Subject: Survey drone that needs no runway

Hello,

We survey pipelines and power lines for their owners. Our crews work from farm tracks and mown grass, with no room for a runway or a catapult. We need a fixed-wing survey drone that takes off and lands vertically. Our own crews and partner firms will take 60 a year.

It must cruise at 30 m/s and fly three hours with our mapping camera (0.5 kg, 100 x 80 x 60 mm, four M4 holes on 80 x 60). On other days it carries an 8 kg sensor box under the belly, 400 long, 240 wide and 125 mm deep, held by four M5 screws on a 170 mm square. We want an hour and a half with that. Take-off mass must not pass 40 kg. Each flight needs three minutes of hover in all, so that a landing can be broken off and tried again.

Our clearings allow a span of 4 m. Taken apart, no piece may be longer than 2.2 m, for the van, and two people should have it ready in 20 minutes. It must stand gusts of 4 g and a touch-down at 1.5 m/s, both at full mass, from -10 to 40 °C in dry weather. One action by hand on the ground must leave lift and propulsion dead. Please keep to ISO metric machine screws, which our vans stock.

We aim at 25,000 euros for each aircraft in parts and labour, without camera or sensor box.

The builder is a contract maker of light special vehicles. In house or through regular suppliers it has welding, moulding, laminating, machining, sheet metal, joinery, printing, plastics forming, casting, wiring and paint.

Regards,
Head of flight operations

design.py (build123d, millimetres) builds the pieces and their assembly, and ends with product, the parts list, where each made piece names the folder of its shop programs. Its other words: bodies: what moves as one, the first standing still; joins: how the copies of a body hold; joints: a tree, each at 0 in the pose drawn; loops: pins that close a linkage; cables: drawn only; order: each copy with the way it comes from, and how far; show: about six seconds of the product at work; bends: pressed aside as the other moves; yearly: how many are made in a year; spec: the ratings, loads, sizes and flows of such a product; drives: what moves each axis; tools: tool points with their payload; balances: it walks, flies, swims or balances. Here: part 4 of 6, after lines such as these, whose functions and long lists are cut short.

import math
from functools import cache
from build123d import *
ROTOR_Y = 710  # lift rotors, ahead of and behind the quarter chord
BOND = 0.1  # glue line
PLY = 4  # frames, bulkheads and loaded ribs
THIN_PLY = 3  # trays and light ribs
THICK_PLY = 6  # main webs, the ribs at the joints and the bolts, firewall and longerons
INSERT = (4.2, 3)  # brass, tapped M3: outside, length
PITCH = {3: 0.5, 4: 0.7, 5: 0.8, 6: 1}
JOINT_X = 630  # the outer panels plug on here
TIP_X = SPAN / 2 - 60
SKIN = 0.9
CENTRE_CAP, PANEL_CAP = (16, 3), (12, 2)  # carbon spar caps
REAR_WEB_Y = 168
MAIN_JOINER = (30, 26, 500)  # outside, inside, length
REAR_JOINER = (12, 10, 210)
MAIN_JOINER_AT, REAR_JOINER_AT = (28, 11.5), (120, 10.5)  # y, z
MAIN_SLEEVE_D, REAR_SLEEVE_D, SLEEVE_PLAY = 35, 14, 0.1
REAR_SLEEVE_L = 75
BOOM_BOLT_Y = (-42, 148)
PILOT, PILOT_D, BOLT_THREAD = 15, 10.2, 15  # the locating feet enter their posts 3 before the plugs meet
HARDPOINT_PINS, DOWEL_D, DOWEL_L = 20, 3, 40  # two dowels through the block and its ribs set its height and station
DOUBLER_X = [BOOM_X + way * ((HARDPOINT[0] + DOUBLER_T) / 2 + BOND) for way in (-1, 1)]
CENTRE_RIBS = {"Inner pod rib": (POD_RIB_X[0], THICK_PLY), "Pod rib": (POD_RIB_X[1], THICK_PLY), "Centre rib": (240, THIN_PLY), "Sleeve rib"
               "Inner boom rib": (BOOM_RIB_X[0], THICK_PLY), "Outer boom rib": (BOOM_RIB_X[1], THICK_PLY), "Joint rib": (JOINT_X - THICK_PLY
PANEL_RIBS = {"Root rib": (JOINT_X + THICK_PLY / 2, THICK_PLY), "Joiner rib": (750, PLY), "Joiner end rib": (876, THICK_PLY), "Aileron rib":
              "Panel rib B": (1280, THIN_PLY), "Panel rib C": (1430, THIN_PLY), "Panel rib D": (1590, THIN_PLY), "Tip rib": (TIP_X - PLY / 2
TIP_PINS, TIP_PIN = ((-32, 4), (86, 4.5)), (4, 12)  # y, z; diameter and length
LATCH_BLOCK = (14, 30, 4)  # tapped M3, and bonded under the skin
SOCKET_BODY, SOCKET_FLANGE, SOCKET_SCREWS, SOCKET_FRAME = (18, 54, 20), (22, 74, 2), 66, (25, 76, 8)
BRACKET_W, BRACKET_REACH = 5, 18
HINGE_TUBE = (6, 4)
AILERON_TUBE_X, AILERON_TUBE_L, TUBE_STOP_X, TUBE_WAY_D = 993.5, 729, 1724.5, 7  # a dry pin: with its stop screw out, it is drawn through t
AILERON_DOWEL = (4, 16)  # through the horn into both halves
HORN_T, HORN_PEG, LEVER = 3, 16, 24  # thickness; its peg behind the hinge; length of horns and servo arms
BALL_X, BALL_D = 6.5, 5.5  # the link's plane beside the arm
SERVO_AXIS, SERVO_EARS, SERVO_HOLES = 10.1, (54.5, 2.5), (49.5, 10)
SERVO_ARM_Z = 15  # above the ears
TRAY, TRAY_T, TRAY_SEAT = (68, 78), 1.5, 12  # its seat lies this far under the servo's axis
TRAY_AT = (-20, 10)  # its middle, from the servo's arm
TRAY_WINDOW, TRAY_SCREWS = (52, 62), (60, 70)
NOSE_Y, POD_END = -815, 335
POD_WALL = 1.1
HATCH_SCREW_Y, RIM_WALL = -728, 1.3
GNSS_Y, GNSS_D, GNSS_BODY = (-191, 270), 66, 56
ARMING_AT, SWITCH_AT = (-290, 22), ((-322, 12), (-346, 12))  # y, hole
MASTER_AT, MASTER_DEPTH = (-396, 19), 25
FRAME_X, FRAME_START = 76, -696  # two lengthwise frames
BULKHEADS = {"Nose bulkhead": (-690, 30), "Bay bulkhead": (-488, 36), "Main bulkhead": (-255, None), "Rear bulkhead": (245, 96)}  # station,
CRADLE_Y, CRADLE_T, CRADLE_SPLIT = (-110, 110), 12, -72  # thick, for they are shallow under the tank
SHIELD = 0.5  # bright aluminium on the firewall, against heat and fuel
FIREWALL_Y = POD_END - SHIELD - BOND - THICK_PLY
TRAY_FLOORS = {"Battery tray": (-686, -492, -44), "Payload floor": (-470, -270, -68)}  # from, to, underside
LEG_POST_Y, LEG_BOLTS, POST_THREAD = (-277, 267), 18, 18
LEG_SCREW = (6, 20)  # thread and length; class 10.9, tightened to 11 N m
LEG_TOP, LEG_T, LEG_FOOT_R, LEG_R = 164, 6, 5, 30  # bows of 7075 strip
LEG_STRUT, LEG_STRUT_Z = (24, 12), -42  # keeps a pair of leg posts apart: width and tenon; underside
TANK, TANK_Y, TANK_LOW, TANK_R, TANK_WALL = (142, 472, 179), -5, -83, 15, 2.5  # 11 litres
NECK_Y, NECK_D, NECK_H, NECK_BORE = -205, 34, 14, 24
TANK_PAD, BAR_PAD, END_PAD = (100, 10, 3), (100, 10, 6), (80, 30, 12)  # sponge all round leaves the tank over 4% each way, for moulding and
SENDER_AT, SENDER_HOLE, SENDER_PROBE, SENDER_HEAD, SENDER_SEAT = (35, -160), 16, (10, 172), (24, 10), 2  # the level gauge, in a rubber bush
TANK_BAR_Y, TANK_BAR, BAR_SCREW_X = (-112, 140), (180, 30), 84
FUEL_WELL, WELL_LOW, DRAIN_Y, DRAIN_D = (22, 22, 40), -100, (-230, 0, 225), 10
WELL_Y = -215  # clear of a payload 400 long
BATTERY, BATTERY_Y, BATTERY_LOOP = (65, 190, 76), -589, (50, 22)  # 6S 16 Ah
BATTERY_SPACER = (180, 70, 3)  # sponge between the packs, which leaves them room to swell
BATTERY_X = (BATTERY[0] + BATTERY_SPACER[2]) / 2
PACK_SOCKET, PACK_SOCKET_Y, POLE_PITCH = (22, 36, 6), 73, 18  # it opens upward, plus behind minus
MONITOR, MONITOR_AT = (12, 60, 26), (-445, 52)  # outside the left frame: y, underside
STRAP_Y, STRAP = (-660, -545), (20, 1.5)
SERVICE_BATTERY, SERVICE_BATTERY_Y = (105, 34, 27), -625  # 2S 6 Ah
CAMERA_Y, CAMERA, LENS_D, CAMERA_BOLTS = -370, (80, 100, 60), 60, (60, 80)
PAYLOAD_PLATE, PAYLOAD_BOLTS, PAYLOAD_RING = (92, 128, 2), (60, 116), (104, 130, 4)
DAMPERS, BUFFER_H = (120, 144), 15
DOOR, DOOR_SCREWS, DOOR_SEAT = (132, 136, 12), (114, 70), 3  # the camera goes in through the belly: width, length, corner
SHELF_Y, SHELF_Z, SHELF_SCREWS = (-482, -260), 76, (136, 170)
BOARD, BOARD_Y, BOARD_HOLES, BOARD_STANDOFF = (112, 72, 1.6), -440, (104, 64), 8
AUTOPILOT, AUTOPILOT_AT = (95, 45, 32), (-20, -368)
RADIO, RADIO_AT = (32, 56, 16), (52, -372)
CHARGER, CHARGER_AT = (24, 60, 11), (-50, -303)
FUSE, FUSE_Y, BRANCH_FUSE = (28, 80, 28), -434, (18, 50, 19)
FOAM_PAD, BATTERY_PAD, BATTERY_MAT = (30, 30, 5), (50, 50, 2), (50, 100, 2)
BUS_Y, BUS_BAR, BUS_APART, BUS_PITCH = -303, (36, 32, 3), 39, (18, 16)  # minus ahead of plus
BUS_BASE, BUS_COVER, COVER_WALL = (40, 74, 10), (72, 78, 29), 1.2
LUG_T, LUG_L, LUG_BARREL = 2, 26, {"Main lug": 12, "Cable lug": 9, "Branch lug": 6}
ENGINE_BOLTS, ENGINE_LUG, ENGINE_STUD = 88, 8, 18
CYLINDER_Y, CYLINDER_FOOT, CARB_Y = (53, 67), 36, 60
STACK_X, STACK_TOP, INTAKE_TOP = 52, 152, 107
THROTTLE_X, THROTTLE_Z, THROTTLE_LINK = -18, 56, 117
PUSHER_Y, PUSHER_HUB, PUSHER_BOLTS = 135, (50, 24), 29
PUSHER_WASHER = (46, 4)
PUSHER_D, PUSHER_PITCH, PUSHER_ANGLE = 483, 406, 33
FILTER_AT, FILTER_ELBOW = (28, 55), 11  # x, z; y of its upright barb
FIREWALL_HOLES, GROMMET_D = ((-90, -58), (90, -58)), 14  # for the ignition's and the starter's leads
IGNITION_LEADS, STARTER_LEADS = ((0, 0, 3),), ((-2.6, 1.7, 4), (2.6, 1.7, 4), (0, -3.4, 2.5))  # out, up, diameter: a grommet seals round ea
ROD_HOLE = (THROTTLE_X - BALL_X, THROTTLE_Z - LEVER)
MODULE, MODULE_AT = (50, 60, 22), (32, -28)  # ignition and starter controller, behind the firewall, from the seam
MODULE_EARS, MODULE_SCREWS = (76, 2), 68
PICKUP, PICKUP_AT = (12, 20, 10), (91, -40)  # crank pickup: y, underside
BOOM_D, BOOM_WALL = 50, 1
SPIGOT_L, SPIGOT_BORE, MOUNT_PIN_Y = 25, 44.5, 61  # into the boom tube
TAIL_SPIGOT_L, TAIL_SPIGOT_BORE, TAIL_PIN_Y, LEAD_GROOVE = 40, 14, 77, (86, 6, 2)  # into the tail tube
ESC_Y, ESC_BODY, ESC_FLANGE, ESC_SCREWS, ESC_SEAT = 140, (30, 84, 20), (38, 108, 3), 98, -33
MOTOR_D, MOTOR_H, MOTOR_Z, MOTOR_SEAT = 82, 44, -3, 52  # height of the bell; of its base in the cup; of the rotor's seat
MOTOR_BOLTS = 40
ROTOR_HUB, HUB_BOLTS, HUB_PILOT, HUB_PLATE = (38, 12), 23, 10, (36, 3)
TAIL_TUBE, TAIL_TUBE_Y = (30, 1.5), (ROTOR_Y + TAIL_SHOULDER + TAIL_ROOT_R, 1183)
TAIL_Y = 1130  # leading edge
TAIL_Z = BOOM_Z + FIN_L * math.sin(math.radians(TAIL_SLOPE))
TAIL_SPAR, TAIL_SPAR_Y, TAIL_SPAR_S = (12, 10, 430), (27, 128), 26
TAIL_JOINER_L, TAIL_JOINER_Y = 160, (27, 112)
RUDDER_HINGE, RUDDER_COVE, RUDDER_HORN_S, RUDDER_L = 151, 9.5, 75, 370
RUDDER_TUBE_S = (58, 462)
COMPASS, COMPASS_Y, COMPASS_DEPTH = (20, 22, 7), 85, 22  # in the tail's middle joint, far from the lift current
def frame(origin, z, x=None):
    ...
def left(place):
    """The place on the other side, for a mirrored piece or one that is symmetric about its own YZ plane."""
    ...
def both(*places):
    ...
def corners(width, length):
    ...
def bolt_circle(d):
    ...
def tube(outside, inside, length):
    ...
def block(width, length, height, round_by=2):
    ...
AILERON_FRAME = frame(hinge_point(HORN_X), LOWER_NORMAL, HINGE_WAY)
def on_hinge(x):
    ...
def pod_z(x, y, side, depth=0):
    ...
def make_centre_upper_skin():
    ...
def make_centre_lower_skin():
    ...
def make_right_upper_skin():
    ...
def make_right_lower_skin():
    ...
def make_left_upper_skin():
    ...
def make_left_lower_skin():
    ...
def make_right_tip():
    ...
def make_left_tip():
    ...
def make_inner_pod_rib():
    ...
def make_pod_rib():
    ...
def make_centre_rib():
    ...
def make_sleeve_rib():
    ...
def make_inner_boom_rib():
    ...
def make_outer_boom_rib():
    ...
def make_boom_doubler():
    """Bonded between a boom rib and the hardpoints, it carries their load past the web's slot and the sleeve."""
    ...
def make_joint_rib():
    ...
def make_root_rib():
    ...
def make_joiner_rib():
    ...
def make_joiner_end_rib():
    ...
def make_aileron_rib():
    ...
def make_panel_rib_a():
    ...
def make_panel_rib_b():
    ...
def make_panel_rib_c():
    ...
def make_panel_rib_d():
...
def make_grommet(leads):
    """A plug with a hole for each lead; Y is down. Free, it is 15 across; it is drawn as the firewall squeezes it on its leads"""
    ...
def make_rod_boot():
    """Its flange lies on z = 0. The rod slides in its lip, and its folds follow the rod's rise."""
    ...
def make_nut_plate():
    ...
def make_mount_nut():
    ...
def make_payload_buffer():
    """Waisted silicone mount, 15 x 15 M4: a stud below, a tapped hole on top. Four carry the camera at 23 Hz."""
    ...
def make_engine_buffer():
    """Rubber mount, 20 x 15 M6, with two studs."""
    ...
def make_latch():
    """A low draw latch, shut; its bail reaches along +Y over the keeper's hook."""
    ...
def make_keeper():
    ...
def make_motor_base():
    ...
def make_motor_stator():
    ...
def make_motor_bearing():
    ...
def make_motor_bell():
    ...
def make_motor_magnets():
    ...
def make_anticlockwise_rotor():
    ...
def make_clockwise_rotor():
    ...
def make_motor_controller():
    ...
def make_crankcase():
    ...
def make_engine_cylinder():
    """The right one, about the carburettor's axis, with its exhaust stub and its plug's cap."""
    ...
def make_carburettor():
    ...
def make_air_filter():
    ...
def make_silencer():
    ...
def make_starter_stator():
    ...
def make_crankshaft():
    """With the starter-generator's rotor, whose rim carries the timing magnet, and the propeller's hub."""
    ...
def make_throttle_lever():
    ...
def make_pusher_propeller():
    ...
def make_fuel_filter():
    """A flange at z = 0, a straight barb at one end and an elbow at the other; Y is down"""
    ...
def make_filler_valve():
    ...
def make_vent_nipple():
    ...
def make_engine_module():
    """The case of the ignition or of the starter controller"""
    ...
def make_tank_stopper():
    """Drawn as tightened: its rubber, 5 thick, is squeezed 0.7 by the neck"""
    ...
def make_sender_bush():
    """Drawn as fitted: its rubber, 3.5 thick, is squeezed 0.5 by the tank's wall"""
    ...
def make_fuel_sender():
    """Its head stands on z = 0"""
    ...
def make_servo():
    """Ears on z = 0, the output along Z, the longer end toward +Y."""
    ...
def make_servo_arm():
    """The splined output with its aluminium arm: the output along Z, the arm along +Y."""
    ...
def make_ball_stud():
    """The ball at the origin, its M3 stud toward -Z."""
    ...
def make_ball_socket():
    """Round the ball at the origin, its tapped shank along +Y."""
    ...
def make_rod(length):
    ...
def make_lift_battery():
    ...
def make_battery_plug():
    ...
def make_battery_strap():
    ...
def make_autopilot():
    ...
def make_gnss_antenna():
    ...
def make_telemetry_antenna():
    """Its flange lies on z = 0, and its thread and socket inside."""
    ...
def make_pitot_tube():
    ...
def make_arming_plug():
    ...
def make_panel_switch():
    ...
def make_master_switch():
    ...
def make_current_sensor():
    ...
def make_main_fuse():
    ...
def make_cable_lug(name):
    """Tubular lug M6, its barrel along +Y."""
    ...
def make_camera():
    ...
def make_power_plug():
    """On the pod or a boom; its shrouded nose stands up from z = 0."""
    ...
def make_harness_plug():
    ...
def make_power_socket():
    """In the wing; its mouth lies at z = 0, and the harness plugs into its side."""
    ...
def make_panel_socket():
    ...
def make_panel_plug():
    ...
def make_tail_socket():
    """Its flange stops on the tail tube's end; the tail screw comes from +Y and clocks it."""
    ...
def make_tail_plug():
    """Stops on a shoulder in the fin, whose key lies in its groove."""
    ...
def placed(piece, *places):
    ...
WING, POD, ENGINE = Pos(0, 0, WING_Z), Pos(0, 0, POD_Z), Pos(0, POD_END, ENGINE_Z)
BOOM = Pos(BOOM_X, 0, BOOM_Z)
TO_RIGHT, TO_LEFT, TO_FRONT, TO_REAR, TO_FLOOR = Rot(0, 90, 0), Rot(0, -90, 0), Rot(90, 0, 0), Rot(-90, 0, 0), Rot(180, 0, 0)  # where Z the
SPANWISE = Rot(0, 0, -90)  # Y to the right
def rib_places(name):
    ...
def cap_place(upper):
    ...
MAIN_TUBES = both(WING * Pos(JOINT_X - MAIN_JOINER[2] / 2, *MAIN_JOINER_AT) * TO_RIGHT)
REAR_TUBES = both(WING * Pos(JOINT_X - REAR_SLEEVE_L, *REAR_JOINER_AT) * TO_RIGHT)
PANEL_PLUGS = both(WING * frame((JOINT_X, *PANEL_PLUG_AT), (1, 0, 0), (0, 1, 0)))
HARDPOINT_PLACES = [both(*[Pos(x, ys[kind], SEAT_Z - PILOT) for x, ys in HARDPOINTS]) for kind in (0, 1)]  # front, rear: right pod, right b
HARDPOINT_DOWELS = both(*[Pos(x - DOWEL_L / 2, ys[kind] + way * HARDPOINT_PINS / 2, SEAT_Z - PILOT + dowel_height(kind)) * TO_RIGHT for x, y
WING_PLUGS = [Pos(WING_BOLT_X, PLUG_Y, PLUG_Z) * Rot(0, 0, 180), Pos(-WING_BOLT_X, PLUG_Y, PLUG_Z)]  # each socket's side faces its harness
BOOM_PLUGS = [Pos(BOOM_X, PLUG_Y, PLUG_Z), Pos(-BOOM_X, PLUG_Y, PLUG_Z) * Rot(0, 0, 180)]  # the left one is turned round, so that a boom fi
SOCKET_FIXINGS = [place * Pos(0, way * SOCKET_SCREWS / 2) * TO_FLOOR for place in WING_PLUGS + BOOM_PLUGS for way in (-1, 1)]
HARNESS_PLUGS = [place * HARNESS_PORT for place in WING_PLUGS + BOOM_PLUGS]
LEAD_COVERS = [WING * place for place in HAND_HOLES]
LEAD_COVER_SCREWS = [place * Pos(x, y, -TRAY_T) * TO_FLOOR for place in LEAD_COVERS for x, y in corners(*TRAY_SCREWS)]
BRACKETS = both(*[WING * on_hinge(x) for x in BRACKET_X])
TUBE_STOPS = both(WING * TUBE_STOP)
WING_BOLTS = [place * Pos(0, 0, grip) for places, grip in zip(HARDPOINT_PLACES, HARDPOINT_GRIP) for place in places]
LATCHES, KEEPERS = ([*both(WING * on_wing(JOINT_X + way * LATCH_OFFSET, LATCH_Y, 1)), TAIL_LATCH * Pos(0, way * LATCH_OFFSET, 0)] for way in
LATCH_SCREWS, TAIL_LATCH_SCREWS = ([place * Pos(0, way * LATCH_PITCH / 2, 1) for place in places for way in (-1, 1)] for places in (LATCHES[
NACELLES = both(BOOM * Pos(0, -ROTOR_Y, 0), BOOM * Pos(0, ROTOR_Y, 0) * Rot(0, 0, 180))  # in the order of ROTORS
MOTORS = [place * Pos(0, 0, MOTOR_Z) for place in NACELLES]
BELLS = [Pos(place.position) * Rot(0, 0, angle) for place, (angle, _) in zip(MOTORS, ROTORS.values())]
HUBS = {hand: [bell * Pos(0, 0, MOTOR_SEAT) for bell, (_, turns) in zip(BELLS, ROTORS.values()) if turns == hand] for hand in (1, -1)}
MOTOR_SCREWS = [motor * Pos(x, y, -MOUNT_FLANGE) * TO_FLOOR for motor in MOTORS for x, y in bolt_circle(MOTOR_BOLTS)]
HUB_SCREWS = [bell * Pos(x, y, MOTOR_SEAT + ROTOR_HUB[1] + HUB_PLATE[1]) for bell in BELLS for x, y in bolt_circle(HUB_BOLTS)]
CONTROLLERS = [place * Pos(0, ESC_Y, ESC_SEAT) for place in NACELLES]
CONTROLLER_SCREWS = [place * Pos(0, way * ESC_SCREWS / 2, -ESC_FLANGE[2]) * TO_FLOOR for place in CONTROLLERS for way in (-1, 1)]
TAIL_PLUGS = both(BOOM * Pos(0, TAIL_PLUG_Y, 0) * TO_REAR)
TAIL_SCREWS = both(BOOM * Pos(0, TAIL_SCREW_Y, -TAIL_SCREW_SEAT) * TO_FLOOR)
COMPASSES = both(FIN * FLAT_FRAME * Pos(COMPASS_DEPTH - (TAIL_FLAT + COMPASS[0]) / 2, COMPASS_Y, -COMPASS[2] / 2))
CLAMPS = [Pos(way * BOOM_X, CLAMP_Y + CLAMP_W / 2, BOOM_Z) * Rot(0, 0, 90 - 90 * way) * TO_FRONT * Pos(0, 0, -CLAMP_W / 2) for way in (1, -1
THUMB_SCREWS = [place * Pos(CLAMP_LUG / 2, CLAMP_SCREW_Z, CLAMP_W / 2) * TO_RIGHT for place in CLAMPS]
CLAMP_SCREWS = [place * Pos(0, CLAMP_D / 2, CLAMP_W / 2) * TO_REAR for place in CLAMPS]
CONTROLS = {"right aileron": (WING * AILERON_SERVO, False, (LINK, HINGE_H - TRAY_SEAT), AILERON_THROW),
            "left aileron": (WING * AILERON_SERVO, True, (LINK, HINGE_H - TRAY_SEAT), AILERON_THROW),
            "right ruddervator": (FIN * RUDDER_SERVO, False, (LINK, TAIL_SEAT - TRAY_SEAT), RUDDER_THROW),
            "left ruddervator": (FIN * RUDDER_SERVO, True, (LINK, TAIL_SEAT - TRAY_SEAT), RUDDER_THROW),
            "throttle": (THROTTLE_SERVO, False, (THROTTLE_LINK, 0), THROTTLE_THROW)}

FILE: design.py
def in_control(name, *places):
    servo, other_side, *_ = CONTROLS[name]
    return [left(servo * place) if other_side else servo * place for place in places]


def in_controls(*places):
    return [spot for name in CONTROLS for spot in in_control(name, *places)]


def on_link(name):
    """The near and the far ball, each with Y toward the other, and the rod between them."""
    aft, up = CONTROLS[name][2]
    link, length = Pos(BALL_X, 0, -LEVER) * Rot(math.degrees(math.atan2(up, aft)), 0, 0), math.hypot(aft, up)
    rod = round(length - 17)
    return in_control(name, link * TO_RIGHT, link * Pos(0, length, 0) * TO_FLOOR * TO_RIGHT, link * Pos(0, (length - rod) / 2, 0) * TO_FRONT)


TRAYS = in_controls(Pos())
SERVOS = in_controls(Pos(-SERVO_ARM_Z, 0, 0) * TO_RIGHT)
SERVO_ARMS = in_controls(TO_RIGHT * Rot(0, 0, -90))
SERVO_FIXINGS = in_controls(*[Pos(SERVO_EARS[1] - SERVO_ARM_Z, y, z) * TO_RIGHT for y, z in SERVO_SCREWS])
TRAY_FIXINGS = in_controls(*[Pos(*TRAY_AT, -TRAY_SEAT - TRAY_T) * Pos(x, y) * TO_FLOOR for x, y in corners(*TRAY_SCREWS)])
SERVO_FRAMES = [in_control(name, Pos(*TRAY_AT, wall + BOND - TRAY_SEAT))[0] for name, wall in (("right aileron", SKIN), ("left aileron", SKIN), ("throttle", THIN_PLY))]
SERVO_FRAMES += [place * Pos(0, 0, SKIN + BOND) for place in LEAD_COVERS]
BALLS, RODS = [ball for name in CONTROLS for ball in on_link(name)[:2]], [on_link(name)[2] for name in CONTROLS]
HORNS = [*both(WING * AILERON_FRAME), *both(FIN * RUDDER_FRAME)]
THROTTLE = ENGINE * Pos(THROTTLE_X, CARB_Y, THROTTLE_Z)

POST_FIXINGS = both(*[POD * Pos(FRAME_FACE, p.Y, p.Z) * TO_LEFT for p in POST_HOLES])
LEG_SCREWS = [Pos(way * POST_X, y + offset * LEG_BOLTS / 2, LEG_TOP - LEG_T) * TO_FLOOR for y in LEG_POST_Y for way in (-1, 1) for offset in (-1, 1)]
ENGINE_MOUNTS = [ENGINE * Pos(x, 0, z) * TO_REAR for x, z in corners(ENGINE_BOLTS, ENGINE_BOLTS)]
BEFORE_FIREWALL = Pos(0, 0, FIREWALL_Y - POD_END) * TO_FLOOR
FILTER = ENGINE * Pos(FILTER_AT[0], 0, FILTER_AT[1]) * TO_REAR
CRANK = ENGINE * Rot(0, -PUSHER_ANGLE, 0)
PUSHER = CRANK * Pos(0, PUSHER_Y, 0) * TO_REAR
PUSHER_SCREWS = [PUSHER * Pos(x, y, PUSHER_HUB[1] + PUSHER_WASHER[1]) for x, y in bolt_circle(PUSHER_BOLTS)]
PAYLOAD_FLOOR = floor_place("Payload floor") * Pos(0, 0, THIN_PLY)
RING = PAYLOAD_FLOOR * Pos(0, 0, BUFFER_H)
RING_SCREWS = [RING * Pos(x, y, PAYLOAD_RING[2] + 0.8) for x, y in corners(*DAMPERS)]
PAYLOAD = RING * Pos(0, 0, -PAYLOAD_PLATE[2])
PAYLOAD_SCREWS, CAMERA_SCREWS = ([PAYLOAD * Pos(x, y) * TO_FLOOR for x, y in corners(*spots)] for spots in (PAYLOAD_BOLTS, CAMERA_BOLTS))
DOOR_NUTS = [PAYLOAD_FLOOR * Pos(x, y) * TO_FLOOR for x, y in corners(*DOOR_SCREWS)]
DOOR_FIXINGS = [place * Pos(0, 0, THIN_PLY + DOOR_SEAT) for place in DOOR_NUTS]
SHELF = POD * Pos(0, 0, SHELF_Z + THIN_PLY)  # its upper face
SHELF_FIXINGS = [SHELF * Pos(x, SHELF_MIDDLE + y) for x, y in corners(*SHELF_SCREWS)]
STANDOFFS = [SHELF * Pos(x, BOARD_Y + y) for x, y in corners(*BOARD_HOLES)]
BOARD_SCREWS = [*[place * Pos(0, 0, -THIN_PLY) * TO_FLOOR for place in STANDOFFS], *[place * Pos(0, 0, BOARD_STANDOFF + BOARD[2]) for place in STANDOFFS]]
BUS = SHELF * Pos(0, BUS_Y, BUS_BASE[2])
LUGS = {name: [BUS * Pos(x, y, BUS_BAR[2]) * Rot(0, 0, -math.copysign(90, x)) for x, y in studs] for name, studs in BUS_STUDS.items()}
BUS_BARS = [BUS * Pos(0, pole * BUS_APART / 2) for pole in (-1, 1)]
BUS_NUTS = [BUS * Pos(x, y, BUS_BAR[2] + LUG_T) for x, y in ALL_STUDS]
BATTERY_FLOOR = POD * Pos(0, 0, TRAY_FLOORS["Battery tray"][2] + THIN_PLY + BATTERY_MAT[2])
SERVICE_SEAT = BATTERY_FLOOR * Pos(0, SERVICE_BATTERY_Y, BATTERY[2])
PACKS = both(BATTERY_FLOOR * Pos(BATTERY_X, BATTERY_Y))
PACK_POLES = [pack * Pos(0, PACK_SOCKET_Y + pole * POLE_PITCH / 2, BATTERY[2] + PACK_SOCKET[2]) for pack in PACKS for pole in (1, -1)]  # right plus and minus, left plus and minus
FOAM_PADS = [*[SHELF * Pos(*AUTOPILOT_AT) * Pos(way * 30, 0) for way in (-1, 1)], SHELF * Pos(*RADIO_AT)]
END_PADS = [POD * Pos(0, TANK_Y - TANK[1] / 2, 0) * TO_FRONT, POD * Pos(0, TANK_Y + TANK[1] / 2, 0) * TO_REAR]
TANK_PADS = [*[POD * Pos(0, y, TANK_LOW - TANK_PAD[2]) for y in CRADLE_Y], *both(*[POD * Pos(FRAME_FACE, y, TANK_LOW + TANK[2] / 2) * TO_LEFT for y in CRADLE_Y])]
SENDER = POD * Pos(*SENDER_AT, TANK_TOP)
BAR_CLEATS = both(*[POD * Pos(BAR_SCREW_X, y, BAR_Z) for y in TANK_BAR_Y])
BAR_SCREWS = [place * Pos(0, 0, layers * THIN_PLY) for place, layers in zip(BAR_CLEATS, (2, 1, 2, 1))]  # the front ones hold the tank cover too
ON_PAD = Pos(0, 0, FOAM_PAD[2])
NOSE_FACE = POD * Pos(0, BULKHEADS["Nose bulkhead"][0] - PLY / 2, 0) * TO_FRONT
MODULES = both(POD * Pos(MODULE_AT[0], POD_END, MODULE_AT[1]) * TO_REAR)
MODULE_FIXINGS = [place * Pos(0, way * MODULE_SCREWS / 2, MODULE_EARS[1]) for place in MODULES for way in (-1, 1)]
PANEL_UNITS = [POD * place for place, _ in PANEL_HOLES]
PANEL_NUTS = [place * Pos(0, 0, -POD_WALL - sag) * TO_FLOOR for place, sag in zip(PANEL_UNITS, (0.3, 0.08, 0.08, 0.2))]
WHIPS = [POD * place for place in WHIP_HOLES]
ANTENNAS = [POD * Pos(0, y, max(pod_z(0, y + way * GNSS_D / 2, 1) for way in (-1, 0, 1))) for y in GNSS_Y]
FILLER, VENT = both(POD * Pos(WELL_X, WELL_Y, WELL_LOW))
STOPPER = POD * Pos(0, NECK_Y, TANK_TOP + NECK_H)
SENSOR_AT = (FRAME_X + PLY / 2 + 14, -378, 44)
BRANCH_AT = (FRAME_X + (PLY + BRANCH_FUSE[0]) / 2, FUSE_Y + (FUSE[1] - BRANCH_FUSE[1]) / 2, SENSOR_AT[2] + FUSE[2] / 2)
MONITOR_X = -FRAME_X - (PLY + MONITOR[0]) / 2
# The inserts, each with the depth of its mouth under the place given.
INSERTS = [place * Pos(0, 0, -down - INSERT[1]) for places, down in (
    (TUBE_STOPS, 0), (SERVO_FIXINGS, SERVO_EARS[1]),
    (TRAY_FIXINGS[:8], TRAY_T + SKIN + BOND), (TRAY_FIXINGS[8:16], TRAY_T), (TRAY_FIXINGS[16:], TRAY_T + THIN_PLY + BOND), (LEAD_COVER_SCREWS, TRAY_T + SKIN + BOND),
    (SOCKET_FIXINGS, SOCKET_FLANGE[2]), (CONTROLLER_SCREWS, ESC_FLANGE[2]), (MODULE_FIXINGS, MODULE_EARS[1] + SHIELD + BOND),
    (BUS_BARS, 0), ([SHELF * Pos(0, BUS_Y, BUS_COVER[2])], COVER_WALL), (SHELF_FIXINGS, THIN_PLY), (BAR_CLEATS, 0), (TAIL_LATCH_SCREWS, 1)) for place in places]


if __name__ == "__main__":
    insert_screw = make_button_screw(3, 8)
    assembly = Compound(children=[
        POD * make_pod_lower_shell(),  # Pod lower shell-1
        POD * make_pod_upper_shell(),  # Pod upper shell-1
        POD * make_hatch(),  # Hatch-1
        POD * make_hatch_rim(),  # Hatch rim-1
        POD * make_hatch_tongue(),  # Hatch tongue-1
        POD * HATCH_SCREW * Pos(0, 0, -POD_WALL - RIM_WALL - 0.3) * make_nut_plate(),  # Hatch nut-1
        POD * HATCH_SCREW * make_button_screw(4, 8),  # Hatch screw-1
        POD * make_belly_door(),  # Belly door-1
        *placed(make_nut_plate(), *DOOR_NUTS),  # Door nut
        *placed(make_button_screw(4, 12), *DOOR_FIXINGS),  # Door screw
        POD * Pos(FRAME_X, 0, 0) * make_pod_frame(),  # Pod frame-1
        POD * Pos(-FRAME_X, 0, 0) * make_left_pod_frame(),  # Left pod frame-1
        POD * Pos(0, BULKHEADS["Nose bulkhead"][0], 0) * make_nose_bulkhead(),  # Nose bulkhead-1
        POD * Pos(0, BULKHEADS["Bay bulkhead"][0], 0) * make_bay_bulkhead(),  # Bay bulkhead-1
        POD * Pos(0, BULKHEADS["Main bulkhead"][0], 0) * make_main_bulkhead(),  # Main bulkhead-1
        POD * Pos(0, BULKHEADS["Rear bulkhead"][0], 0) * make_rear_bulkhead(),  # Rear bulkhead-1
        POD * Pos(0, CRADLE_Y[0], 0) * make_front_cradle(),  # Front cradle-1
        POD * Pos(0, CRADLE_Y[1], 0) * make_rear_cradle(),  # Rear cradle-1
        POD * Pos(0, FIREWALL_Y + THICK_PLY / 2, 0) * make_firewall(),  # Firewall-1
        POD * Pos(0, POD_END, 0) * make_heat_shield(),  # Heat shield-1
        *placed(make_longeron(), *both(POD * TO_RIGHT)),  # Longeron
        floor_place("Battery tray") * make_battery_tray(),  # Battery tray-1
        floor_place("Payload floor") * make_payload_floor(),  # Payload floor-1
        floor_place("Throttle shelf") * make_throttle_shelf(),  # Throttle shelf-1
        POD * WING_POSTS[0] * make_wing_post(),  # Wing post-1
        left(POD * WING_POSTS[0]) * make_slotted_wing_post(),  # Slotted wing post-1
        *placed(make_rear_wing_post(), *both(POD * WING_POSTS[1] * Pos(0, 0, -PILOT))),  # Rear wing post
        *placed(make_leg_post(), *both(*[POD * place for place in LEG_POSTS])),  # Leg post
        *placed(make_belly_post(), *both(*[POD * place for place in BELLY_POSTS])),  # Belly post
        *placed(make_leg_strut(), *[POD * Pos(0, y, LEG_STRUT_Z) for y in LEG_POST_Y]),  # Leg strut
        *placed(make_sunk_screw(16), *POST_FIXINGS),  # Post screw
        *placed(make_leg_bow(), Pos(0, LEG_POST_Y[0], LEG_TOP) * Rot(0, 0, 180), Pos(0, LEG_POST_Y[1], LEG_TOP)),  # Leg bow
        *placed(make_button_screw(*LEG_SCREW), *LEG_SCREWS),  # Leg screw

        POD * Pos(0, TANK_Y, TANK_LOW) * make_fuel_tank(),  # Fuel tank-1
        STOPPER * make_tank_stopper(),  # Tank stopper-1
        SENDER * make_sender_bush(),  # Sender bush-1
        SENDER * Pos(0, 0, SENDER_SEAT) * make_fuel_sender(),  # Fuel sender-1
        *placed(block(*TANK_PAD), *TANK_PADS),  # Tank pad
        *placed(block(*BAR_PAD), *[POD * Pos(0, y, TANK_TOP) for y in TANK_BAR_Y]),  # Bar pad
        *placed(block(*END_PAD), *END_PADS),  # End pad
        *placed(make_bar_cleat(), *BAR_CLEATS),  # Bar cleat
        *placed(make_tank_bar(), *[POD * Pos(0, y, BAR_Z) for y in TANK_BAR_Y]),  # Tank bar
        POD * make_tank_cover(),  # Tank cover-1
        *placed(make_button_screw(3, 12), *BAR_SCREWS),  # Bar screw
        *placed(make_fuel_well(), FILLER, VENT),  # Fuel well
        *placed(hexagon(*FITTING_NUT, FITTING_D), *[place * Pos(0, 0, THIN_PLY) for place in (FILLER, VENT)], FILTER * BEFORE_FIREWALL),  # Fuel nut
        FILLER * make_filler_valve(),  # Filler valve-1
        FILTER * make_fuel_filter(),  # Fuel filter-1
        VENT * make_vent_nipple(),  # Vent nipple-1
        ENGINE * Pos(FIREWALL_HOLES[0][0], 0, FIREWALL_HOLES[0][1]) * TO_REAR * make_grommet(IGNITION_LEADS),  # Grommet-1
        ENGINE * Pos(FIREWALL_HOLES[1][0], 0, FIREWALL_HOLES[1][1]) * TO_REAR * make_grommet(STARTER_LEADS),  # Starter grommet-1
        ENGINE * Pos(ROD_HOLE[0], 0, ROD_HOLE[1]) * TO_REAR * BEFORE_FIREWALL * make_rod_boot(),  # Rod boot-1
        ENGINE * make_crankcase(),  # Crankcase-1
        *placed(make_engine_cylinder(), *[ENGINE * Pos(0, CARB_Y, 0) * Rot(0, 0, turn) for turn in (0, 180)]),  # Engine cylinder
        ENGINE * Pos(0, CARB_Y, 0) * make_carburettor(),  # Carburettor-1
        ENGINE * Pos(0, CARB_Y, 0) * make_air_filter(),  # Air filter-1
        *placed(make_silencer(), *both(ENGINE * Pos(STACK_X, CARB_Y, 0))),  # Silencer
        ENGINE * make_starter_stator(),  # Starter stator-1
        ENGINE * Pos(0, *PICKUP_AT) * block(*PICKUP),  # Crank pickup-1
        CRANK * make_crankshaft(),  # Crankshaft-1
        THROTTLE * make_throttle_lever(),  # Throttle lever-1
        *placed(make_engine_buffer(), *ENGINE_MOUNTS),  # Engine buffer
        *placed(make_mount_nut(), *[place * BEFORE_FIREWALL for place in ENGINE_MOUNTS]),  # Mount nut
        *placed(make_lock_nut(6), *[place * Pos(0, 0, BUFFER_H + ENGINE_LUG) for place in ENGINE_MOUNTS]),  # Engine nut
        PUSHER * Pos(0, 0, PUSHER_HUB[1]) * TO_FLOOR * Rot(0, 0, 90) * make_pusher_propeller(),  # Pusher propeller-1
        PUSHER * Pos(0, 0, PUSHER_HUB[1]) * make_pusher_washer(),  # Pusher washer-1
        *placed(make_cap_screw(5, 40), *PUSHER_SCREWS),  # Pusher screw
        MODULES[0] * make_engine_module(),  # Starter controller-1
        MODULES[1] * make_engine_module(),  # Ignition module-1
        *placed(insert_screw, *MODULE_FIXINGS),  # Module screw

        *placed(make_payload_buffer(), *[PAYLOAD_FLOOR * Pos(*spot) for spot in corners(*DAMPERS)]),  # Payload buffer
        *placed(make_lock_nut(4), *[PAYLOAD_FLOOR * Pos(*spot, -THIN_PLY) * TO_FLOOR for spot in corners(*DAMPERS)]),  # Buffer nut
        RING * make_payload_ring(),  # Payload ring-1
        *placed(tube(9, 4.3, 0.8), *[place * Pos(0, 0, -0.8) for place in RING_SCREWS]),  # Ring washer
        *placed(make_button_screw(4, 8), *RING_SCREWS),  # Ring screw
        PAYLOAD * make_payload_plate(),  # Payload plate-1
        PAYLOAD * Pos(0, 0, PAYLOAD_PLATE[2]) * make_camera(),  # Camera-1
        *placed(make_button_screw(4, 8), *CAMERA_SCREWS),  # Camera screw
        *placed(make_button_screw(4, 6), *PAYLOAD_SCREWS),  # Payload screw
        *placed(make_shelf_cleat(), *both(POD * Pos(SHELF_SCREWS[0] / 2, SHELF_MIDDLE, SHELF_Z))),  # Shelf cleat
        POD * Pos(0, SHELF_MIDDLE, SHELF_Z) * make_avionics_shelf(),  # Avionics shelf-1
        *placed(insert_screw, *SHELF_FIXINGS),  # Shelf screw
        *placed(hexagon(5.5, BOARD_STANDOFF, 3), *STANDOFFS),  # Standoff
        SHELF * Pos(0, BOARD_Y, BOARD_STANDOFF) * make_power_board(),  # Power board-1
        *placed(make_button_screw(3, 6), *BOARD_SCREWS),  # Board screw
        *placed(block(*FOAM_PAD), *FOAM_PADS),  # Foam pad
        SHELF * Pos(*AUTOPILOT_AT) * ON_PAD * make_autopilot(),  # Autopilot-1
        SHELF * Pos(*RADIO_AT) * ON_PAD * block(*RADIO),  # Telemetry radio-1
        SHELF * Pos(*CHARGER_AT) * block(*CHARGER),  # Charger-1
        SHELF * Pos(0, BUS_Y, 0) * make_bus_base(),  # Bus base-1
        *placed(make_bus_screw(), *[BUS * Pos(*stud) * TO_FLOOR for stud in ALL_STUDS]),  # Bus screw
        *placed(make_bus_bar(), *BUS_BARS),  # Bus bar
        *placed(insert_screw, *[place * Pos(0, 0, BUS_BAR[2]) for place in BUS_BARS]),  # Bus bar screw
        *placed(make_cable_lug("Main lug"), *LUGS["Main lug"]),  # Main lug
        *placed(make_cable_lug("Cable lug"), *LUGS["Cable lug"]),  # Cable lug
        *placed(make_cable_lug("Branch lug"), *LUGS["Branch lug"]),  # Branch lug
        *placed(make_bus_nut(), *BUS_NUTS),  # Bus nut
        SHELF * Pos(0, BUS_Y, 0) * make_bus_cover(),  # Bus cover-1
        SHELF * Pos(0, BUS_Y, BUS_COVER[2]) * insert_screw,  # Cover screw-1
        *placed(block(*BATTERY_MAT), *both(BATTERY_FLOOR * Pos(BATTERY_X, BATTERY_Y, -BATTERY_MAT[2]))),  # Battery mat
        *placed(block(*BATTERY_PAD), *both(SERVICE_SEAT * Pos(BATTERY_X, 0))),  # Battery pad
        *placed(make_lift_battery(), *PACKS),  # Lift battery
        PACKS[0] * Pos(-BATTERY[0] / 2, 0, BATTERY[2] / 2) * frame((0, 0, 0), (-1, 0, 0), (0, 1, 0)) * block(*BATTERY_SPACER),  # Battery spacer-1
        *placed(make_battery_plug(), *PACK_POLES),  # Battery plug
        POD * Pos(MONITOR_X, *MONITOR_AT) * block(*MONITOR),  # Cell monitor-1
        *placed(make_battery_strap(), *[BATTERY_FLOOR * Pos(0, y, (BATTERY[2] - BATTERY_MAT[2] - THIN_PLY) / 2) for y in STRAP_Y]),  # Battery strap
        SERVICE_SEAT * Pos(0, 0, BATTERY_PAD[2]) * block(*SERVICE_BATTERY, 3),  # Service battery-1
        POD * Pos(SENSOR_AT[0], FUSE_Y, SENSOR_AT[2]) * make_main_fuse(),  # Main fuse-1
        POD * Pos(*BRANCH_AT) * block(*BRANCH_FUSE),  # Branch fuse-1
        POD * Pos(*SENSOR_AT) * make_current_sensor(),  # Current sensor-1
        PANEL_UNITS[0] * make_arming_plug(),  # Lift plug-1
        PANEL_NUTS[0] * hexagon(26, 3, ARMING_AT[1]),  # Lift plug nut-1
        *placed(make_panel_switch(), *PANEL_UNITS[1:3]),  # Panel switch
        *placed(hexagon(15, 2.5, SWITCH_AT[0][1]), *PANEL_NUTS[1:3]),  # Switch nut
        PANEL_UNITS[3] * make_master_switch(),  # Master switch-1
        PANEL_NUTS[3] * hexagon(22, 3, MASTER_AT[1]),  # Master switch nut-1
        POD * PITOT * make_pitot_tube(),  # Pitot tube-1
        NOSE_FACE * Pos(0, -16) * block(24, 18, 12),  # Airspeed sensor-1
        *placed(make_telemetry_antenna(), *WHIPS),  # Telemetry antenna
        *placed(hexagon(*FITTING_NUT, FITTING_D), *[place * Pos(0, 0, -POD_WALL - 0.03) * TO_FLOOR for place in WHIPS]),  # Antenna nut
        *placed(make_gnss_antenna(), *ANTENNAS),  # Satellite antenna
        *placed(make_power_plug(), *WING_PLUGS),  # Wing plug

        WING * make_centre_upper_skin(),  # Centre upper skin-1
        WING * make_centre_lower_skin(),  # Centre lower skin-1
        WING * SPANWISE * make_centre_web(),  # Centre web-1
        WING * Pos(0, REAR_WEB_Y, 0) * SPANWISE * make_centre_rear_web(),  # Centre rear web-1
        WING * make_centre_spar_cap(),  # Centre spar cap-1
        WING * make_centre_lower_cap(),  # Centre lower cap-1
        *placed(make_inner_pod_rib(), *rib_places("Inner pod rib")),  # Inner pod rib
        *placed(make_pod_rib(), *rib_places("Pod rib")),  # Pod rib
        *placed(make_centre_rib(), *rib_places("Centre rib")),  # Centre rib
        *placed(make_sleeve_rib(), *rib_places("Sleeve rib")),  # Sleeve rib
        *placed(make_inner_boom_rib(), *rib_places("Inner boom rib")),  # Inner boom rib
        *placed(make_outer_boom_rib(), *rib_places("Outer boom rib")),  # Outer boom rib
        *placed(make_boom_doubler(), *both(*[WING * Pos(x, 0, 0) for x in DOUBLER_X])),  # Boom doubler
        *placed(make_joint_rib(), *rib_places("Joint rib")),  # Joint rib
        WING * Pos(-JOINT_X, *MAIN_JOINER_AT) * TO_RIGHT * make_main_sleeve(),  # Main sleeve-1
        *placed(make_rear_sleeve(), *REAR_TUBES),  # Rear sleeve
        *placed(make_front_hardpoint(), *HARDPOINT_PLACES[0]),  # Front hardpoint
        *placed(make_rear_hardpoint(), *HARDPOINT_PLACES[1]),  # Rear hardpoint

        *placed(make_dowel_pin(DOWEL_D, DOWEL_L), *HARDPOINT_DOWELS),  # Hardpoint pin
        *placed(make_cap_screw(6, 40), *WING_BOLTS),  # Wing bolt
        POD * make_front_fairing(),  # Front fairing-1
        POD * make_rear_fairing(),  # Rear fairing-1
        *placed(make_socket_frame(), *[place * Pos(0, 0, SOCKET_FLANGE[2]) for place in WING_PLUGS + BOOM_PLUGS]),  # Socket frame
        *placed(make_power_socket(), *WING_PLUGS),  # Wing socket
        *placed(make_power_socket(), *BOOM_PLUGS),  # Boom socket
        *placed(insert_screw, *SOCKET_FIXINGS),  # Socket screw
        *placed(make_harness_plug(), *HARNESS_PLUGS),  # Harness plug
        *placed(make_lead_cover(), *LEAD_COVERS),  # Lead cover
        *placed(insert_screw, *LEAD_COVER_SCREWS),  # Lead cover screw
        *placed(make_panel_socket(), *PANEL_PLUGS),  # Panel socket
        *placed(make_latch_block(), *[place * Pos(0, 0, -SKIN - BOND - LATCH_BLOCK[2]) for place in LATCHES[:2] + KEEPERS[:2]]),  # Latch block
        *placed(make_latch(), *LATCHES),  # Latch
        *placed(make_keeper(), *KEEPERS),  # Keeper
        *placed(make_button_screw(3, 6), *LATCH_SCREWS),  # Latch screw
        *placed(insert_screw, *TAIL_LATCH_SCREWS),  # Tail latch screw

        WING * make_right_upper_skin(),  # Right upper skin-1
        WING * make_right_lower_skin(),  # Right lower skin-1
        WING * make_left_upper_skin(),  # Left upper skin-1
        WING * make_left_lower_skin(),  # Left lower skin-1
        WING * Pos(TIP_X, 0, 0) * make_right_tip(),  # Right tip-1
        WING * Pos(-TIP_X, 0, 0) * make_left_tip(),  # Left tip-1
        *placed(make_dowel_pin(*TIP_PIN), *both(*[WING * Pos(TIP_X - PLY, y, z) * TO_RIGHT for y, z in TIP_PINS])),  # Tip pin
        *placed(make_panel_web(), *both(WING * SPANWISE)),  # Panel web
        *placed(make_panel_rear_web(), *both(WING * REAR_WEB_FRAME)),  # Panel rear web
        *placed(make_panel_spar_cap(), *both(*[cap_place(upper) for upper in (0, 1)])),  # Panel spar cap
        *placed(make_root_rib(), *rib_places("Root rib")),  # Root rib
        *placed(make_joiner_rib(), *rib_places("Joiner rib")),  # Joiner rib
        *placed(make_joiner_end_rib(), *rib_places("Joiner end rib")),  # Joiner end rib
        *placed(make_aileron_rib(), *rib_places("Aileron rib")),  # Aileron rib
        *placed(make_panel_rib_a(), *rib_places("Panel rib A")),  # Panel rib A
        *placed(make_panel_rib_b(), *rib_places("Panel rib B")),  # Panel rib B
        *placed(make_panel_rib_c(), *rib_places("Panel rib C")),  # Panel rib C
        *placed(make_panel_rib_d(), *rib_places("Panel rib D")),  # Panel rib D
        *placed(make_tip_rib(), *rib_places("Tip rib")),  # Tip rib
        *placed(make_main_joiner(), *MAIN_TUBES),  # Main joiner
        *placed(make_rear_joiner(), *REAR_TUBES),  # Rear joiner
        *placed(make_panel_plug(), *PANEL_PLUGS),  # Panel plug
        WING * make_right_inner_aileron(),  # Right inner aileron-1
        WING * make_right_outer_aileron(),  # Right outer aileron-1
        WING * make_left_inner_aileron(),  # Left inner aileron-1
        WING * make_left_outer_aileron(),  # Left outer aileron-1
        *placed(make_aileron_tube(), *both(WING * on_hinge(AILERON_TUBE_X) * TO_RIGHT)),  # Aileron tube
        *placed(make_button_screw(3, 12), *TUBE_STOPS),  # Tube stop screw
        *placed(make_dowel_pin(*AILERON_DOWEL), *both(WING * AILERON_FRAME * Pos(-AILERON_DOWEL[1] / 2, HORN_PEG, 0) * TO_RIGHT)),  # Aileron dowel
        *placed(make_hinge_bracket(), *BRACKETS),  # Hinge bracket
        *placed(make_hinge_bush(), *[place * Pos(-BRACKET_W / 2, 0, 0) * TO_RIGHT for place in BRACKETS]),  # Hinge bush

        *placed(make_right_servo_tray(), *TRAYS[::2]),  # Right servo tray
        *placed(make_left_servo_tray(), *TRAYS[1::2]),  # Left servo tray
        *placed(make_servo_frame(), *SERVO_FRAMES),  # Servo frame
        *placed(make_servo(), *SERVOS),  # Servo
        *placed(make_servo_arm(), *SERVO_ARMS),  # Servo arm
        *placed(insert_screw, *SERVO_FIXINGS),  # Servo screw
        *placed(insert_screw, *TRAY_FIXINGS[:16]),  # Tray screw
        *placed(make_button_screw(3, 10), *TRAY_FIXINGS[16:]),  # Throttle tray screw
        *placed(make_insert(), *INSERTS),  # Insert
        *placed(make_horn(), *HORNS),  # Horn
        *placed(make_ball_stud(), *BALLS),  # Ball stud
        *placed(make_ball_socket(), *BALLS),  # Ball socket
        *placed(hexagon(5.5, 2.4, 3), *[ball * Pos(0, 18, 0) * TO_REAR for ball in BALLS]),  # Rod nut
        *placed(make_rod(65), *RODS[:4]),  # Push rod
        RODS[4] * make_rod(100),  # Throttle rod-1

        *placed(make_boom_tube(), *both(BOOM)),  # Boom tube
        *placed(make_boom_post(), *both(*[BOOM * Pos(0, y, 0) for y in BOOM_BOLT_Y])),  # Boom post
        *placed(make_window_sleeve(), *both(BOOM * Pos(0, ROTOR_Y - ESC_Y, 0))),  # Window sleeve
        *placed(make_boom_saddle(), *both(BOOM)),  # Boom saddle
        *placed(make_power_plug(), *BOOM_PLUGS),  # Boom plug
        *placed(make_front_nacelle(), *NACELLES[::2]),  # Front nacelle
        *placed(make_rear_nacelle(), *NACELLES[1::2]),  # Rear nacelle
        *placed(make_tail_tube(), *both(BOOM * Pos(0, TAIL_TUBE_Y[0], 0) * TO_REAR)),  # Tail tube
        *placed(make_tail_socket(), *TAIL_PLUGS),  # Tail socket
        *placed(make_motor_controller(), *CONTROLLERS),  # Motor controller
        *placed(insert_screw, *CONTROLLER_SCREWS),  # Controller screw
        *placed(make_front_motor_mount(), *NACELLES[::2]),  # Front motor mount
        *placed(make_rear_motor_mount(), *NACELLES[1::2]),  # Rear motor mount
        *placed(make_dowel_pin(DOWEL_D, BOOM_D), *[place * Pos(-BOOM_D / 2, MOUNT_PIN_Y) * TO_RIGHT for place in NACELLES]),  # Mount pin
        *placed(make_dowel_pin(DOWEL_D, TAIL_TUBE[0]), *[place * Pos(-TAIL_TUBE[0] / 2, -TAIL_PIN_Y) * TO_RIGHT for place in NACELLES[1::2]]),  # Tail pin
        *placed(make_motor_base(), *MOTORS),  # Motor base
        *placed(make_motor_stator(), *MOTORS),  # Motor stator
        *placed(make_motor_bearing(), *[place * Pos(0, 0, z) for place in MOTORS for z in (4, 32)]),  # Motor bearing
        *placed(make_motor_bell(), *BELLS),  # Motor bell
        *placed(make_motor_magnets(), *BELLS),  # Motor magnets
        *placed(make_cap_screw(4, 12), *MOTOR_SCREWS),  # Motor screw
        *placed(make_anticlockwise_rotor(), *HUBS[1]),  # Anticlockwise rotor
        *placed(make_clockwise_rotor(), *HUBS[-1]),  # Clockwise rotor
        *placed(make_hub_plate(), *[bell * Pos(0, 0, MOTOR_SEAT + ROTOR_HUB[1]) for bell in BELLS]),  # Hub plate
        *placed(make_button_screw(4, 25), *HUB_SCREWS),  # Hub screw

        FIN * make_right_fin(),  # Right fin-1
        left(FIN) * make_left_fin(),  # Left fin-1
        FIN * make_right_tail_top(),  # Right tail top-1
        left(FIN) * make_left_tail_top(),  # Left tail top-1
        *placed(make_tail_spar(), *both(*[FIN * Pos(-TAIL_SPAR_S, y, 0) * TO_LEFT for y in TAIL_SPAR_Y])),  # Tail spar
        *placed(make_tail_joiner(), *[TAIL_TILT * Pos(-TAIL_JOINER_L / 2, TAIL_Y + y, TAIL_Z) * TO_RIGHT for y in TAIL_JOINER_Y]),  # Tail joiner
        *placed(make_ruddervator(), *both(FIN * RUDDER_FRAME * Pos(-HORN_T / 2 - BOND, 0, 0) * TO_LEFT)),  # Ruddervator
        *placed(make_ruddervator_tube(), *both(FIN * Pos(-RUDDER_TUBE_S[0], RUDDER_HINGE, 0) * TO_LEFT)),  # Ruddervator tube
        *placed(make_tail_plug(), *TAIL_PLUGS),  # Tail plug
        *placed(make_tail_clamp(), *CLAMPS),  # Tail clamp
        *placed(make_thumb_screw(), *THUMB_SCREWS),  # Thumb screw
        *placed(make_set_screw(5), *CLAMP_SCREWS),  # Clamp set screw
        *placed(make_button_screw(4, 10), *TAIL_SCREWS),  # Tail screw
        *placed(block(*COMPASS), *COMPASSES),  # Compass
    ])


# ================================================================ product: pieces
def made(material, finish, *names):
    return {name: {"folder": name.lower().replace(" ", "_"), "material": material, "finish": finish} for name in names}


def standard(size, *names, finish="stainless steel"):
    return {name: {"bought": size, "finish": finish} for name in names}


def bought(name, material, finish, grams, *threads):
    return {"bought": name, "material": material, "finish": finish, "grams": grams, **({"threads": list(threads)} if threads else {})}


def thread(d, first, last, male=False, pitch=None):
    return {"male": male, "d": d, "pitch": pitch or PITCH[d], "from": list(first), "to": list(last)}


def carbon_tube(outside, inside, length, lay=""):
    return bought(f"carbon fibre tube {outside:g} x {inside:g}, {length:g} long{lay}", "carbon fibre", "black plastic", round(math.pi * (outside**2 - inside**2) / 4 * length * 0.00155))


def carbon_strip(section, length):
    return bought(f"pultruded carbon fibre strip {section[0]} x {section[1]}, {length:g} long", "carbon fibre", "black plastic", round(section[0] * section[1] * length * 0.00155))


WHITE, BLACK, ALLOY = "#e6e8ec paint", "black plastic", "aluminium 6061-T6"
MOTOR = "brushless outrunner motor 82 x 44, 170 rpm per V, 44.4 V, 150 A peak"
PETROL_ENGINE = "two-stroke flat twin petrol motor 70 cc, 5.3 kW, with silencers, crank pickup and starter-generator"
SERVO = "digital servo, standard size, with nitrile seals, metal gears, 7.4 V, 2 N m, with 24 mm arm"
BALL_LINK = "all-steel ball link M3 with ball stud"
CONNECTOR = "keyed, with nitrile seals, 4 x 150 A (two to a pole) and 12 signal pins of 5 A"
FITTING_THREAD = 0.75
PIECES = {
    # Polycarbonate
    **made("PC", WHITE, "Pod lower shell", "Pod upper shell", "Hatch", "Centre upper skin", "Centre lower skin", "Right upper skin", "Right lower skin", "Left upper skin", "Left lower skin"),
    **made("PC", "white plastic", "Hatch rim"),
    **made("PA12", WHITE, "Front fairing", "Rear fairing", "Right tip", "Left tip", "Right inner aileron", "Right outer aileron", "Left inner aileron", "Left outer aileron", "Boom saddle",
           "Front nacelle", "Rear nacelle", "Right fin", "Left fin", "Right tail top", "Left tail top", "Ruddervator", "Belly door", "Tank cover"),
    **made("PA12", "white plastic", "Hatch tongue", "Hinge bracket", "Right servo tray", "Left servo tray", "Servo frame", "Socket frame", "Lead cover", "Fuel well", "Bus base", "Bus cover"),
    **made("plywood", "plywood", *CENTRE_RIBS, *PANEL_RIBS, "Centre web", "Centre rear web", "Panel web", "Panel rear web", "Pod frame", "Left pod frame", *BULKHEADS, "Front cradle", "Rear cradle",
           "Firewall", "Longeron", *FLOORS, "Tank bar", "Leg strut", "Avionics shelf"),
    **made("beech", "beech", "Shelf cleat", "Bar cleat"),
    **made(ALLOY, WHITE, "Boom tube", "Tail tube"),
    **made(ALLOY, "aluminium", "Wing post", "Slotted wing post", "Rear wing post", "Leg post", "Belly post", "Boom post", "Window sleeve", "Front motor mount", "Rear motor mount", "Horn", "Latch block", "Payload plate", "Payload ring", "Pusher washer"),
    **made("aluminium 5052-H32", "aluminium", "Heat shield"),
    **made("aluminium 7075-T6", "black anodised aluminium", "Front hardpoint", "Rear hardpoint"),
    **made(ALLOY, "black anodised aluminium", "Tail clamp", "Hub plate"),
    **made("aluminium 7075-T6", WHITE, "Leg bow"),
    **made("aluminium 7075-T6", "aluminium", "Boom doubler"),
    **made("HDPE", "white plastic", "Fuel tank"),
    **made("copper", "copper", "Bus bar"),
    **made("FR4", "green plastic", "Power board"),

    # Machine screws and plain nuts go in with threadlocker, but those that touch polycarbonate have a dry nylon patch; neither is drawn
    **standard("ISO4762 M6x40 8.8", "Wing bolt", finish="blackened steel"),
    **standard("ISO4762 M5x40", "Pusher screw"),
    **standard("ISO4762 M4x12", "Motor screw"),
    **standard("ISO7380 M6x20 10.9", "Leg screw", finish="zinc steel"),
    **standard("ISO4017 M6x16", "Bus screw"),
    **standard("ISO7380 M4x25", "Hub screw"),
    **standard("ISO10642 M4x16", "Post screw"),
    **standard("ISO7380 M4x12", "Door screw"),
    **standard("ISO7380 M4x10", "Tail screw"),
    **standard("ISO7380 M4x8", "Hatch screw", "Camera screw", "Ring screw"),
    **standard("ISO7380 M4x6", "Payload screw"),
    **standard("ISO7380 M3x6", "Board screw", "Latch screw"),
    **standard("ISO7380 M3x8", "Tail latch screw", "Servo screw", "Tray screw", "Controller screw", "Socket screw", "Module screw", "Cover screw", "Lead cover screw", "Bus bar screw", "Shelf screw"),
    **standard("ISO7380 M3x10", "Throttle tray screw"),
    **standard("ISO7380 M3x12", "Bar screw", "Tube stop screw"),
    "Insert": bought("threaded insert M3 x 3, 4.2 across", "brass", "brass", 0.2, thread(3, (0, 0, 0), (0, 0, INSERT[1]))),
    **standard("ISO4026 M3x5", "Clamp set screw"),
    **standard("ISO7089 M4", "Ring washer"),
    **standard("ISO7040 M6", "Engine nut"),
    **standard("ISO10511 M4", "Buffer nut"),
    **standard("ISO4032 M3", "Rod nut"),
    **standard("ISO2338 4x12", "Tip pin"),
    **standard("ISO2338 4x16", "Aileron dowel"),
    **standard("ISO2338 3x30", "Tail pin"),
    **standard("ISO2338 3x40", "Hardpoint pin"),
    **standard("ISO2338 3x50", "Mount pin"),
    **standard("ROD M3x65", "Push rod"),
    "Throttle rod": bought("smooth push rod 3 x 100, threaded M3 x 15 at both ends", "stainless steel 304", "stainless steel", 5.5, thread(3, (0, 0, 0), (0, 0, -15), True), thread(3, (0, 0, -85), (0, 0, -100), True)),
    "Bus nut": bought("hexagon nut M6 with captive conical spring washer 14", "steel", "zinc steel", 3.8, thread(6, (0, 0, 1.5), (0, 0, 6.7))),
    "Hinge bush": bought("dry-running polymer sleeve bearing 6 x 8 x 5", "acetal (POM)", "dark grey plastic", 0.2),
    "Thumb screw": bought("knurled thumb screw M5 x 20, with collar and locking patch, head 20 x 11.5", "stainless steel 303", "blackened steel", 16.7, thread(5, (0, 0, 0), (0, 0, -20), True)),
    **dict.fromkeys(("Hatch nut", "Door nut"), bought("adhesive-bonded self-locking nut plate M4, 12 across", "stainless steel 304", "stainless steel", 1.7, thread(4, (0, 0, 0), (0, 0, -6)))),
    "Mount nut": bought("adhesive-bonded self-locking nut plate M6, 16 across", "stainless steel 304", "stainless steel", 5, thread(6, (0, 0, 0), (0, 0, 9))),
    "Grommet": bought("slit sealing grommet 14 x 6 for one lead of 3", "rubber FKM", "black rubber", 2),
    "Starter grommet": bought("slit sealing grommet 14 x 6 for two leads of 4 and one of 2.5", "rubber FKM", "black rubber", 2),
    "Rod boot": bought("flanged push rod boot 14 x 13 for a 3 mm rod", "rubber FKM", "black rubber", 1),
    "Standoff": bought("hexagon standoff M3 x 8, tapped through", "brass", "brass", 1.3, thread(3, (0, 0, 0), (0, 0, BOARD_STANDOFF))),
    "Payload buffer": bought("waisted silicone buffer mount 15 x 15 M4, 3.5 N/mm, stud 10 mm and tapped hole", "rubber", "black rubber", 5,
                             thread(4, (0, 0, 0), (0, 0, -10), True), thread(4, (0, 0, BUFFER_H), (0, 0, BUFFER_H - 4))),
    "Engine buffer": bought("chloroprene buffer mount 20 x 15 M6, two studs 18 mm", "rubber", "black rubber", 21,
                            thread(6, (0, 0, 0), (0, 0, -ENGINE_STUD), True), thread(6, (0, 0, BUFFER_H), (0, 0, BUFFER_H + ENGINE_STUD), True)),
    "Latch": bought("low-profile over-centre draw latch 32 x 14, spring bail, 300 N", "stainless steel 304", "blackened steel", 9),  # drawn shut, as one piece
    "Keeper": bought("catch plate 25 x 14 for a low-profile draw latch", "stainless steel 304", "blackened steel", 3),
    "Foam pad": bought("double-sided adhesive foam pad 30 x 30 x 5", "foam", "dark grey plastic", 1),
    # The tank's pads stick on their backs only, and are drawn as squeezed
    "Tank pad": bought("self-adhesive nitrile sponge strip 100 x 10 x 4", "foam", "black rubber", 0.8),
    "Bar pad": bought("self-adhesive nitrile sponge strip 100 x 10 x 8", "foam", "black rubber", 1.6),
    "End pad": bought("soft open-cell sponge pad 80 x 30 x 15, adhesive on one side", "foam", "black rubber", 2),
    "Battery mat": bought("self-adhesive non-slip foam mat 100 x 50 x 2", "foam", "black rubber", 2),
    "Battery spacer": bought("self-adhesive flame-retardant sponge sheet 180 x 70 x 4", "foam", "black rubber", 6),
    "Battery pad": bought("self-adhesive nylon hook-and-loop pad 50 x 50", "PA6", BLACK, 2),
    "Battery strap": bought("hook-and-loop battery strap 20 x 480", "fabric", BLACK, 9),

    **dict.fromkeys(("Centre spar cap", "Centre lower cap"), carbon_strip(CENTRE_CAP, 2 * JOINT_X - 2)),
    "Panel spar cap": carbon_strip(PANEL_CAP, TIP_X - JOINT_X - 2),
    "Main sleeve": carbon_tube(MAIN_SLEEVE_D, MAIN_JOINER[0] + SLEEVE_PLAY, 2 * JOINT_X, ", wound at 45 degrees"),
    "Rear sleeve": carbon_tube(REAR_SLEEVE_D, REAR_JOINER[0] + SLEEVE_PLAY, REAR_SLEEVE_L),
    "Main joiner": carbon_tube(*MAIN_JOINER),
    "Rear joiner": carbon_tube(*REAR_JOINER),
    "Aileron tube": carbon_tube(*HINGE_TUBE, AILERON_TUBE_L),
    "Ruddervator tube": carbon_tube(*HINGE_TUBE, RUDDER_TUBE_S[1] - RUDDER_TUBE_S[0]),
    "Tail spar": carbon_tube(*TAIL_SPAR),
    "Tail joiner": carbon_tube(*TAIL_SPAR[:2], TAIL_JOINER_L),

    "Motor base": bought(MOTOR, "aluminium", "black anodised aluminium", 95, *[thread(4, (x, y, 0), (x, y, 8)) for x, y in bolt_circle(MOTOR_BOLTS)]),
    "Motor stator": bought(MOTOR, "copper", "copper", 330),
    "Motor bearing": bought(MOTOR, "steel", "steel", 6),
    "Motor bell": bought(MOTOR, "aluminium", "black anodised aluminium", 150, *[thread(4, (x, y, MOTOR_SEAT), (x, y, MOTOR_SEAT - 12)) for x, y in bolt_circle(HUB_BOLTS)]),
    "Motor magnets": bought(MOTOR, "steel", "steel", 95),
    "Motor controller": bought("brushless motor controller 12S, 180 A, with heat sink", "aluminium", "black anodised aluminium", 140),
    "Anticlockwise rotor": bought("carbon propeller 27 x 8.8 inch, anticlockwise", "carbon fibre", "#202226 plastic", 85),
    "Clockwise rotor": bought("carbon propeller 27 x 8.8 inch, clockwise", "carbon fibre", "#202226 plastic", 85),

    "Engine cylinder": bought(PETROL_ENGINE, "aluminium", "black anodised aluminium", 380),
    "Crankcase": bought(PETROL_ENGINE, "aluminium", "black anodised aluminium", 640),
    "Carburettor": bought(PETROL_ENGINE, "aluminium", "aluminium", 160),
    "Air filter": bought(PETROL_ENGINE, "foam", BLACK, 10),
    "Silencer": bought(PETROL_ENGINE, "aluminium", "#18181a paint", 120),
    "Starter stator": bought(PETROL_ENGINE, "copper", "copper", 200),
    "Crank pickup": bought(PETROL_ENGINE, "PA6", BLACK, 6),
    "Crankshaft": bought(PETROL_ENGINE, "steel", "blackened steel", 520, *[thread(5, (x, PUSHER_Y, z), (x, PUSHER_Y - 13, z)) for x, z in bolt_circle(PUSHER_BOLTS)]),
    "Throttle lever": bought(PETROL_ENGINE, "steel", "zinc steel", 10, thread(3, (-HORN_T / 2, 0, -LEVER), (HORN_T / 2, 0, -LEVER))),
    "Pusher propeller": bought("beech pusher propeller 19 x 16 inch", "beech", "#c08a4a paint", 105),
    "Ignition module": bought("twin capacitor-discharge ignition module 4.8 to 6 V, 0.8 A, with Hall pickup input and tachometer output", "aluminium", "aluminium", 140),
    "Starter controller": bought("starter-generator controller 12S, 60 A cranking for 3 s, 300 W charging, with enable input", "aluminium", "black anodised aluminium", 140),
    "Tank stopper": bought("expanding petrol tank stopper 24 with clunk, fill and vent barbs", "rubber NBR", "black rubber", 18),
    "Fuel sender": bought("capacitive petrol level sensor 5 V, probe 10 x 172", "aluminium", "aluminium", 24),
    "Sender bush": bought("petrol tank bush for a hole of 16, bore 10", "rubber NBR", "black rubber", 2),
    "Filler valve": bought("self-closing fuel filler valve, flanged M12 x 0.75 bulkhead, for 3 mm hose", "aluminium", "aluminium", 6, thread(FITTING_D, (0, 0, 0), (0, 0, 12), True, FITTING_THREAD)),
    "Fuel filter": bought("fuel filter, flanged M12 x 0.75 bulkhead, with elbow, for 3 mm hose", "aluminium", "aluminium", 7, thread(FITTING_D, (0, 0, 0), (0, 0, -12), True, FITTING_THREAD)),
    "Vent nipple": bought("fuel vent nipple, flanged M12 x 0.75 bulkhead, for 3 mm hose", "aluminium", "aluminium", 5, thread(FITTING_D, (0, 0, 0), (0, 0, 12), True, FITTING_THREAD)),
    **dict.fromkeys(("Fuel nut", "Antenna nut"), bought("panel nut M12 x 0.75", "brass", "nickel", 1.5, thread(FITTING_D, (0, 0, 0), (0, 0, FITTING_NUT[1]), pitch=FITTING_THREAD))),

    "Servo": bought(SERVO, "ABS", BLACK, 56),
    "Servo arm": bought(SERVO, "aluminium", "aluminium", 5, thread(3, (0, LEVER, -HORN_T / 2), (0, LEVER, HORN_T / 2))),
    "Ball stud": bought(BALL_LINK, "steel", "steel", 1, thread(3, (0, 0, HORN_T / 2 - BALL_X), (0, 0, -HORN_T / 2 - BALL_X), True)),
    "Ball socket": bought(BALL_LINK, "steel", "zinc steel", 2.6, thread(3, (0, 18, 0), (0, 6, 0))),

    "Lift battery": bought("lithium polymer battery pack 6S 22.2 V 16 Ah 25C, 50C for 5 s, with protection, thermistor, balance socket and lifting loop", "battery", "#2a3a66 plastic", 1950),
    "Battery plug": bought("shrouded single-pole battery plug 10, sprung contact, for 35 mm2, 250 A, 500 A for 5 s", "PA6", BLACK, 14),
    "Cell monitor": bought("12S cell monitor and balancer with pack voltage and two thermistor inputs, CAN, 5 V, asleep without it", "ABS", BLACK, 22),
    "Service battery": bought("lithium polymer battery pack 2S 7.4 V 6 Ah 10C, with protection and thermistor", "battery", "#2a3a66 plastic", 240),
    "Charger": bought("DC-DC lithium charger, 30 to 60 V in, 8.4 V 6 A out, fused, blocking reverse current", "aluminium", "aluminium", 35),
    "Main fuse": bought("bolt-down time-lag fuse 58 V 400 A in a covered holder", "PA6", BLACK, 60),
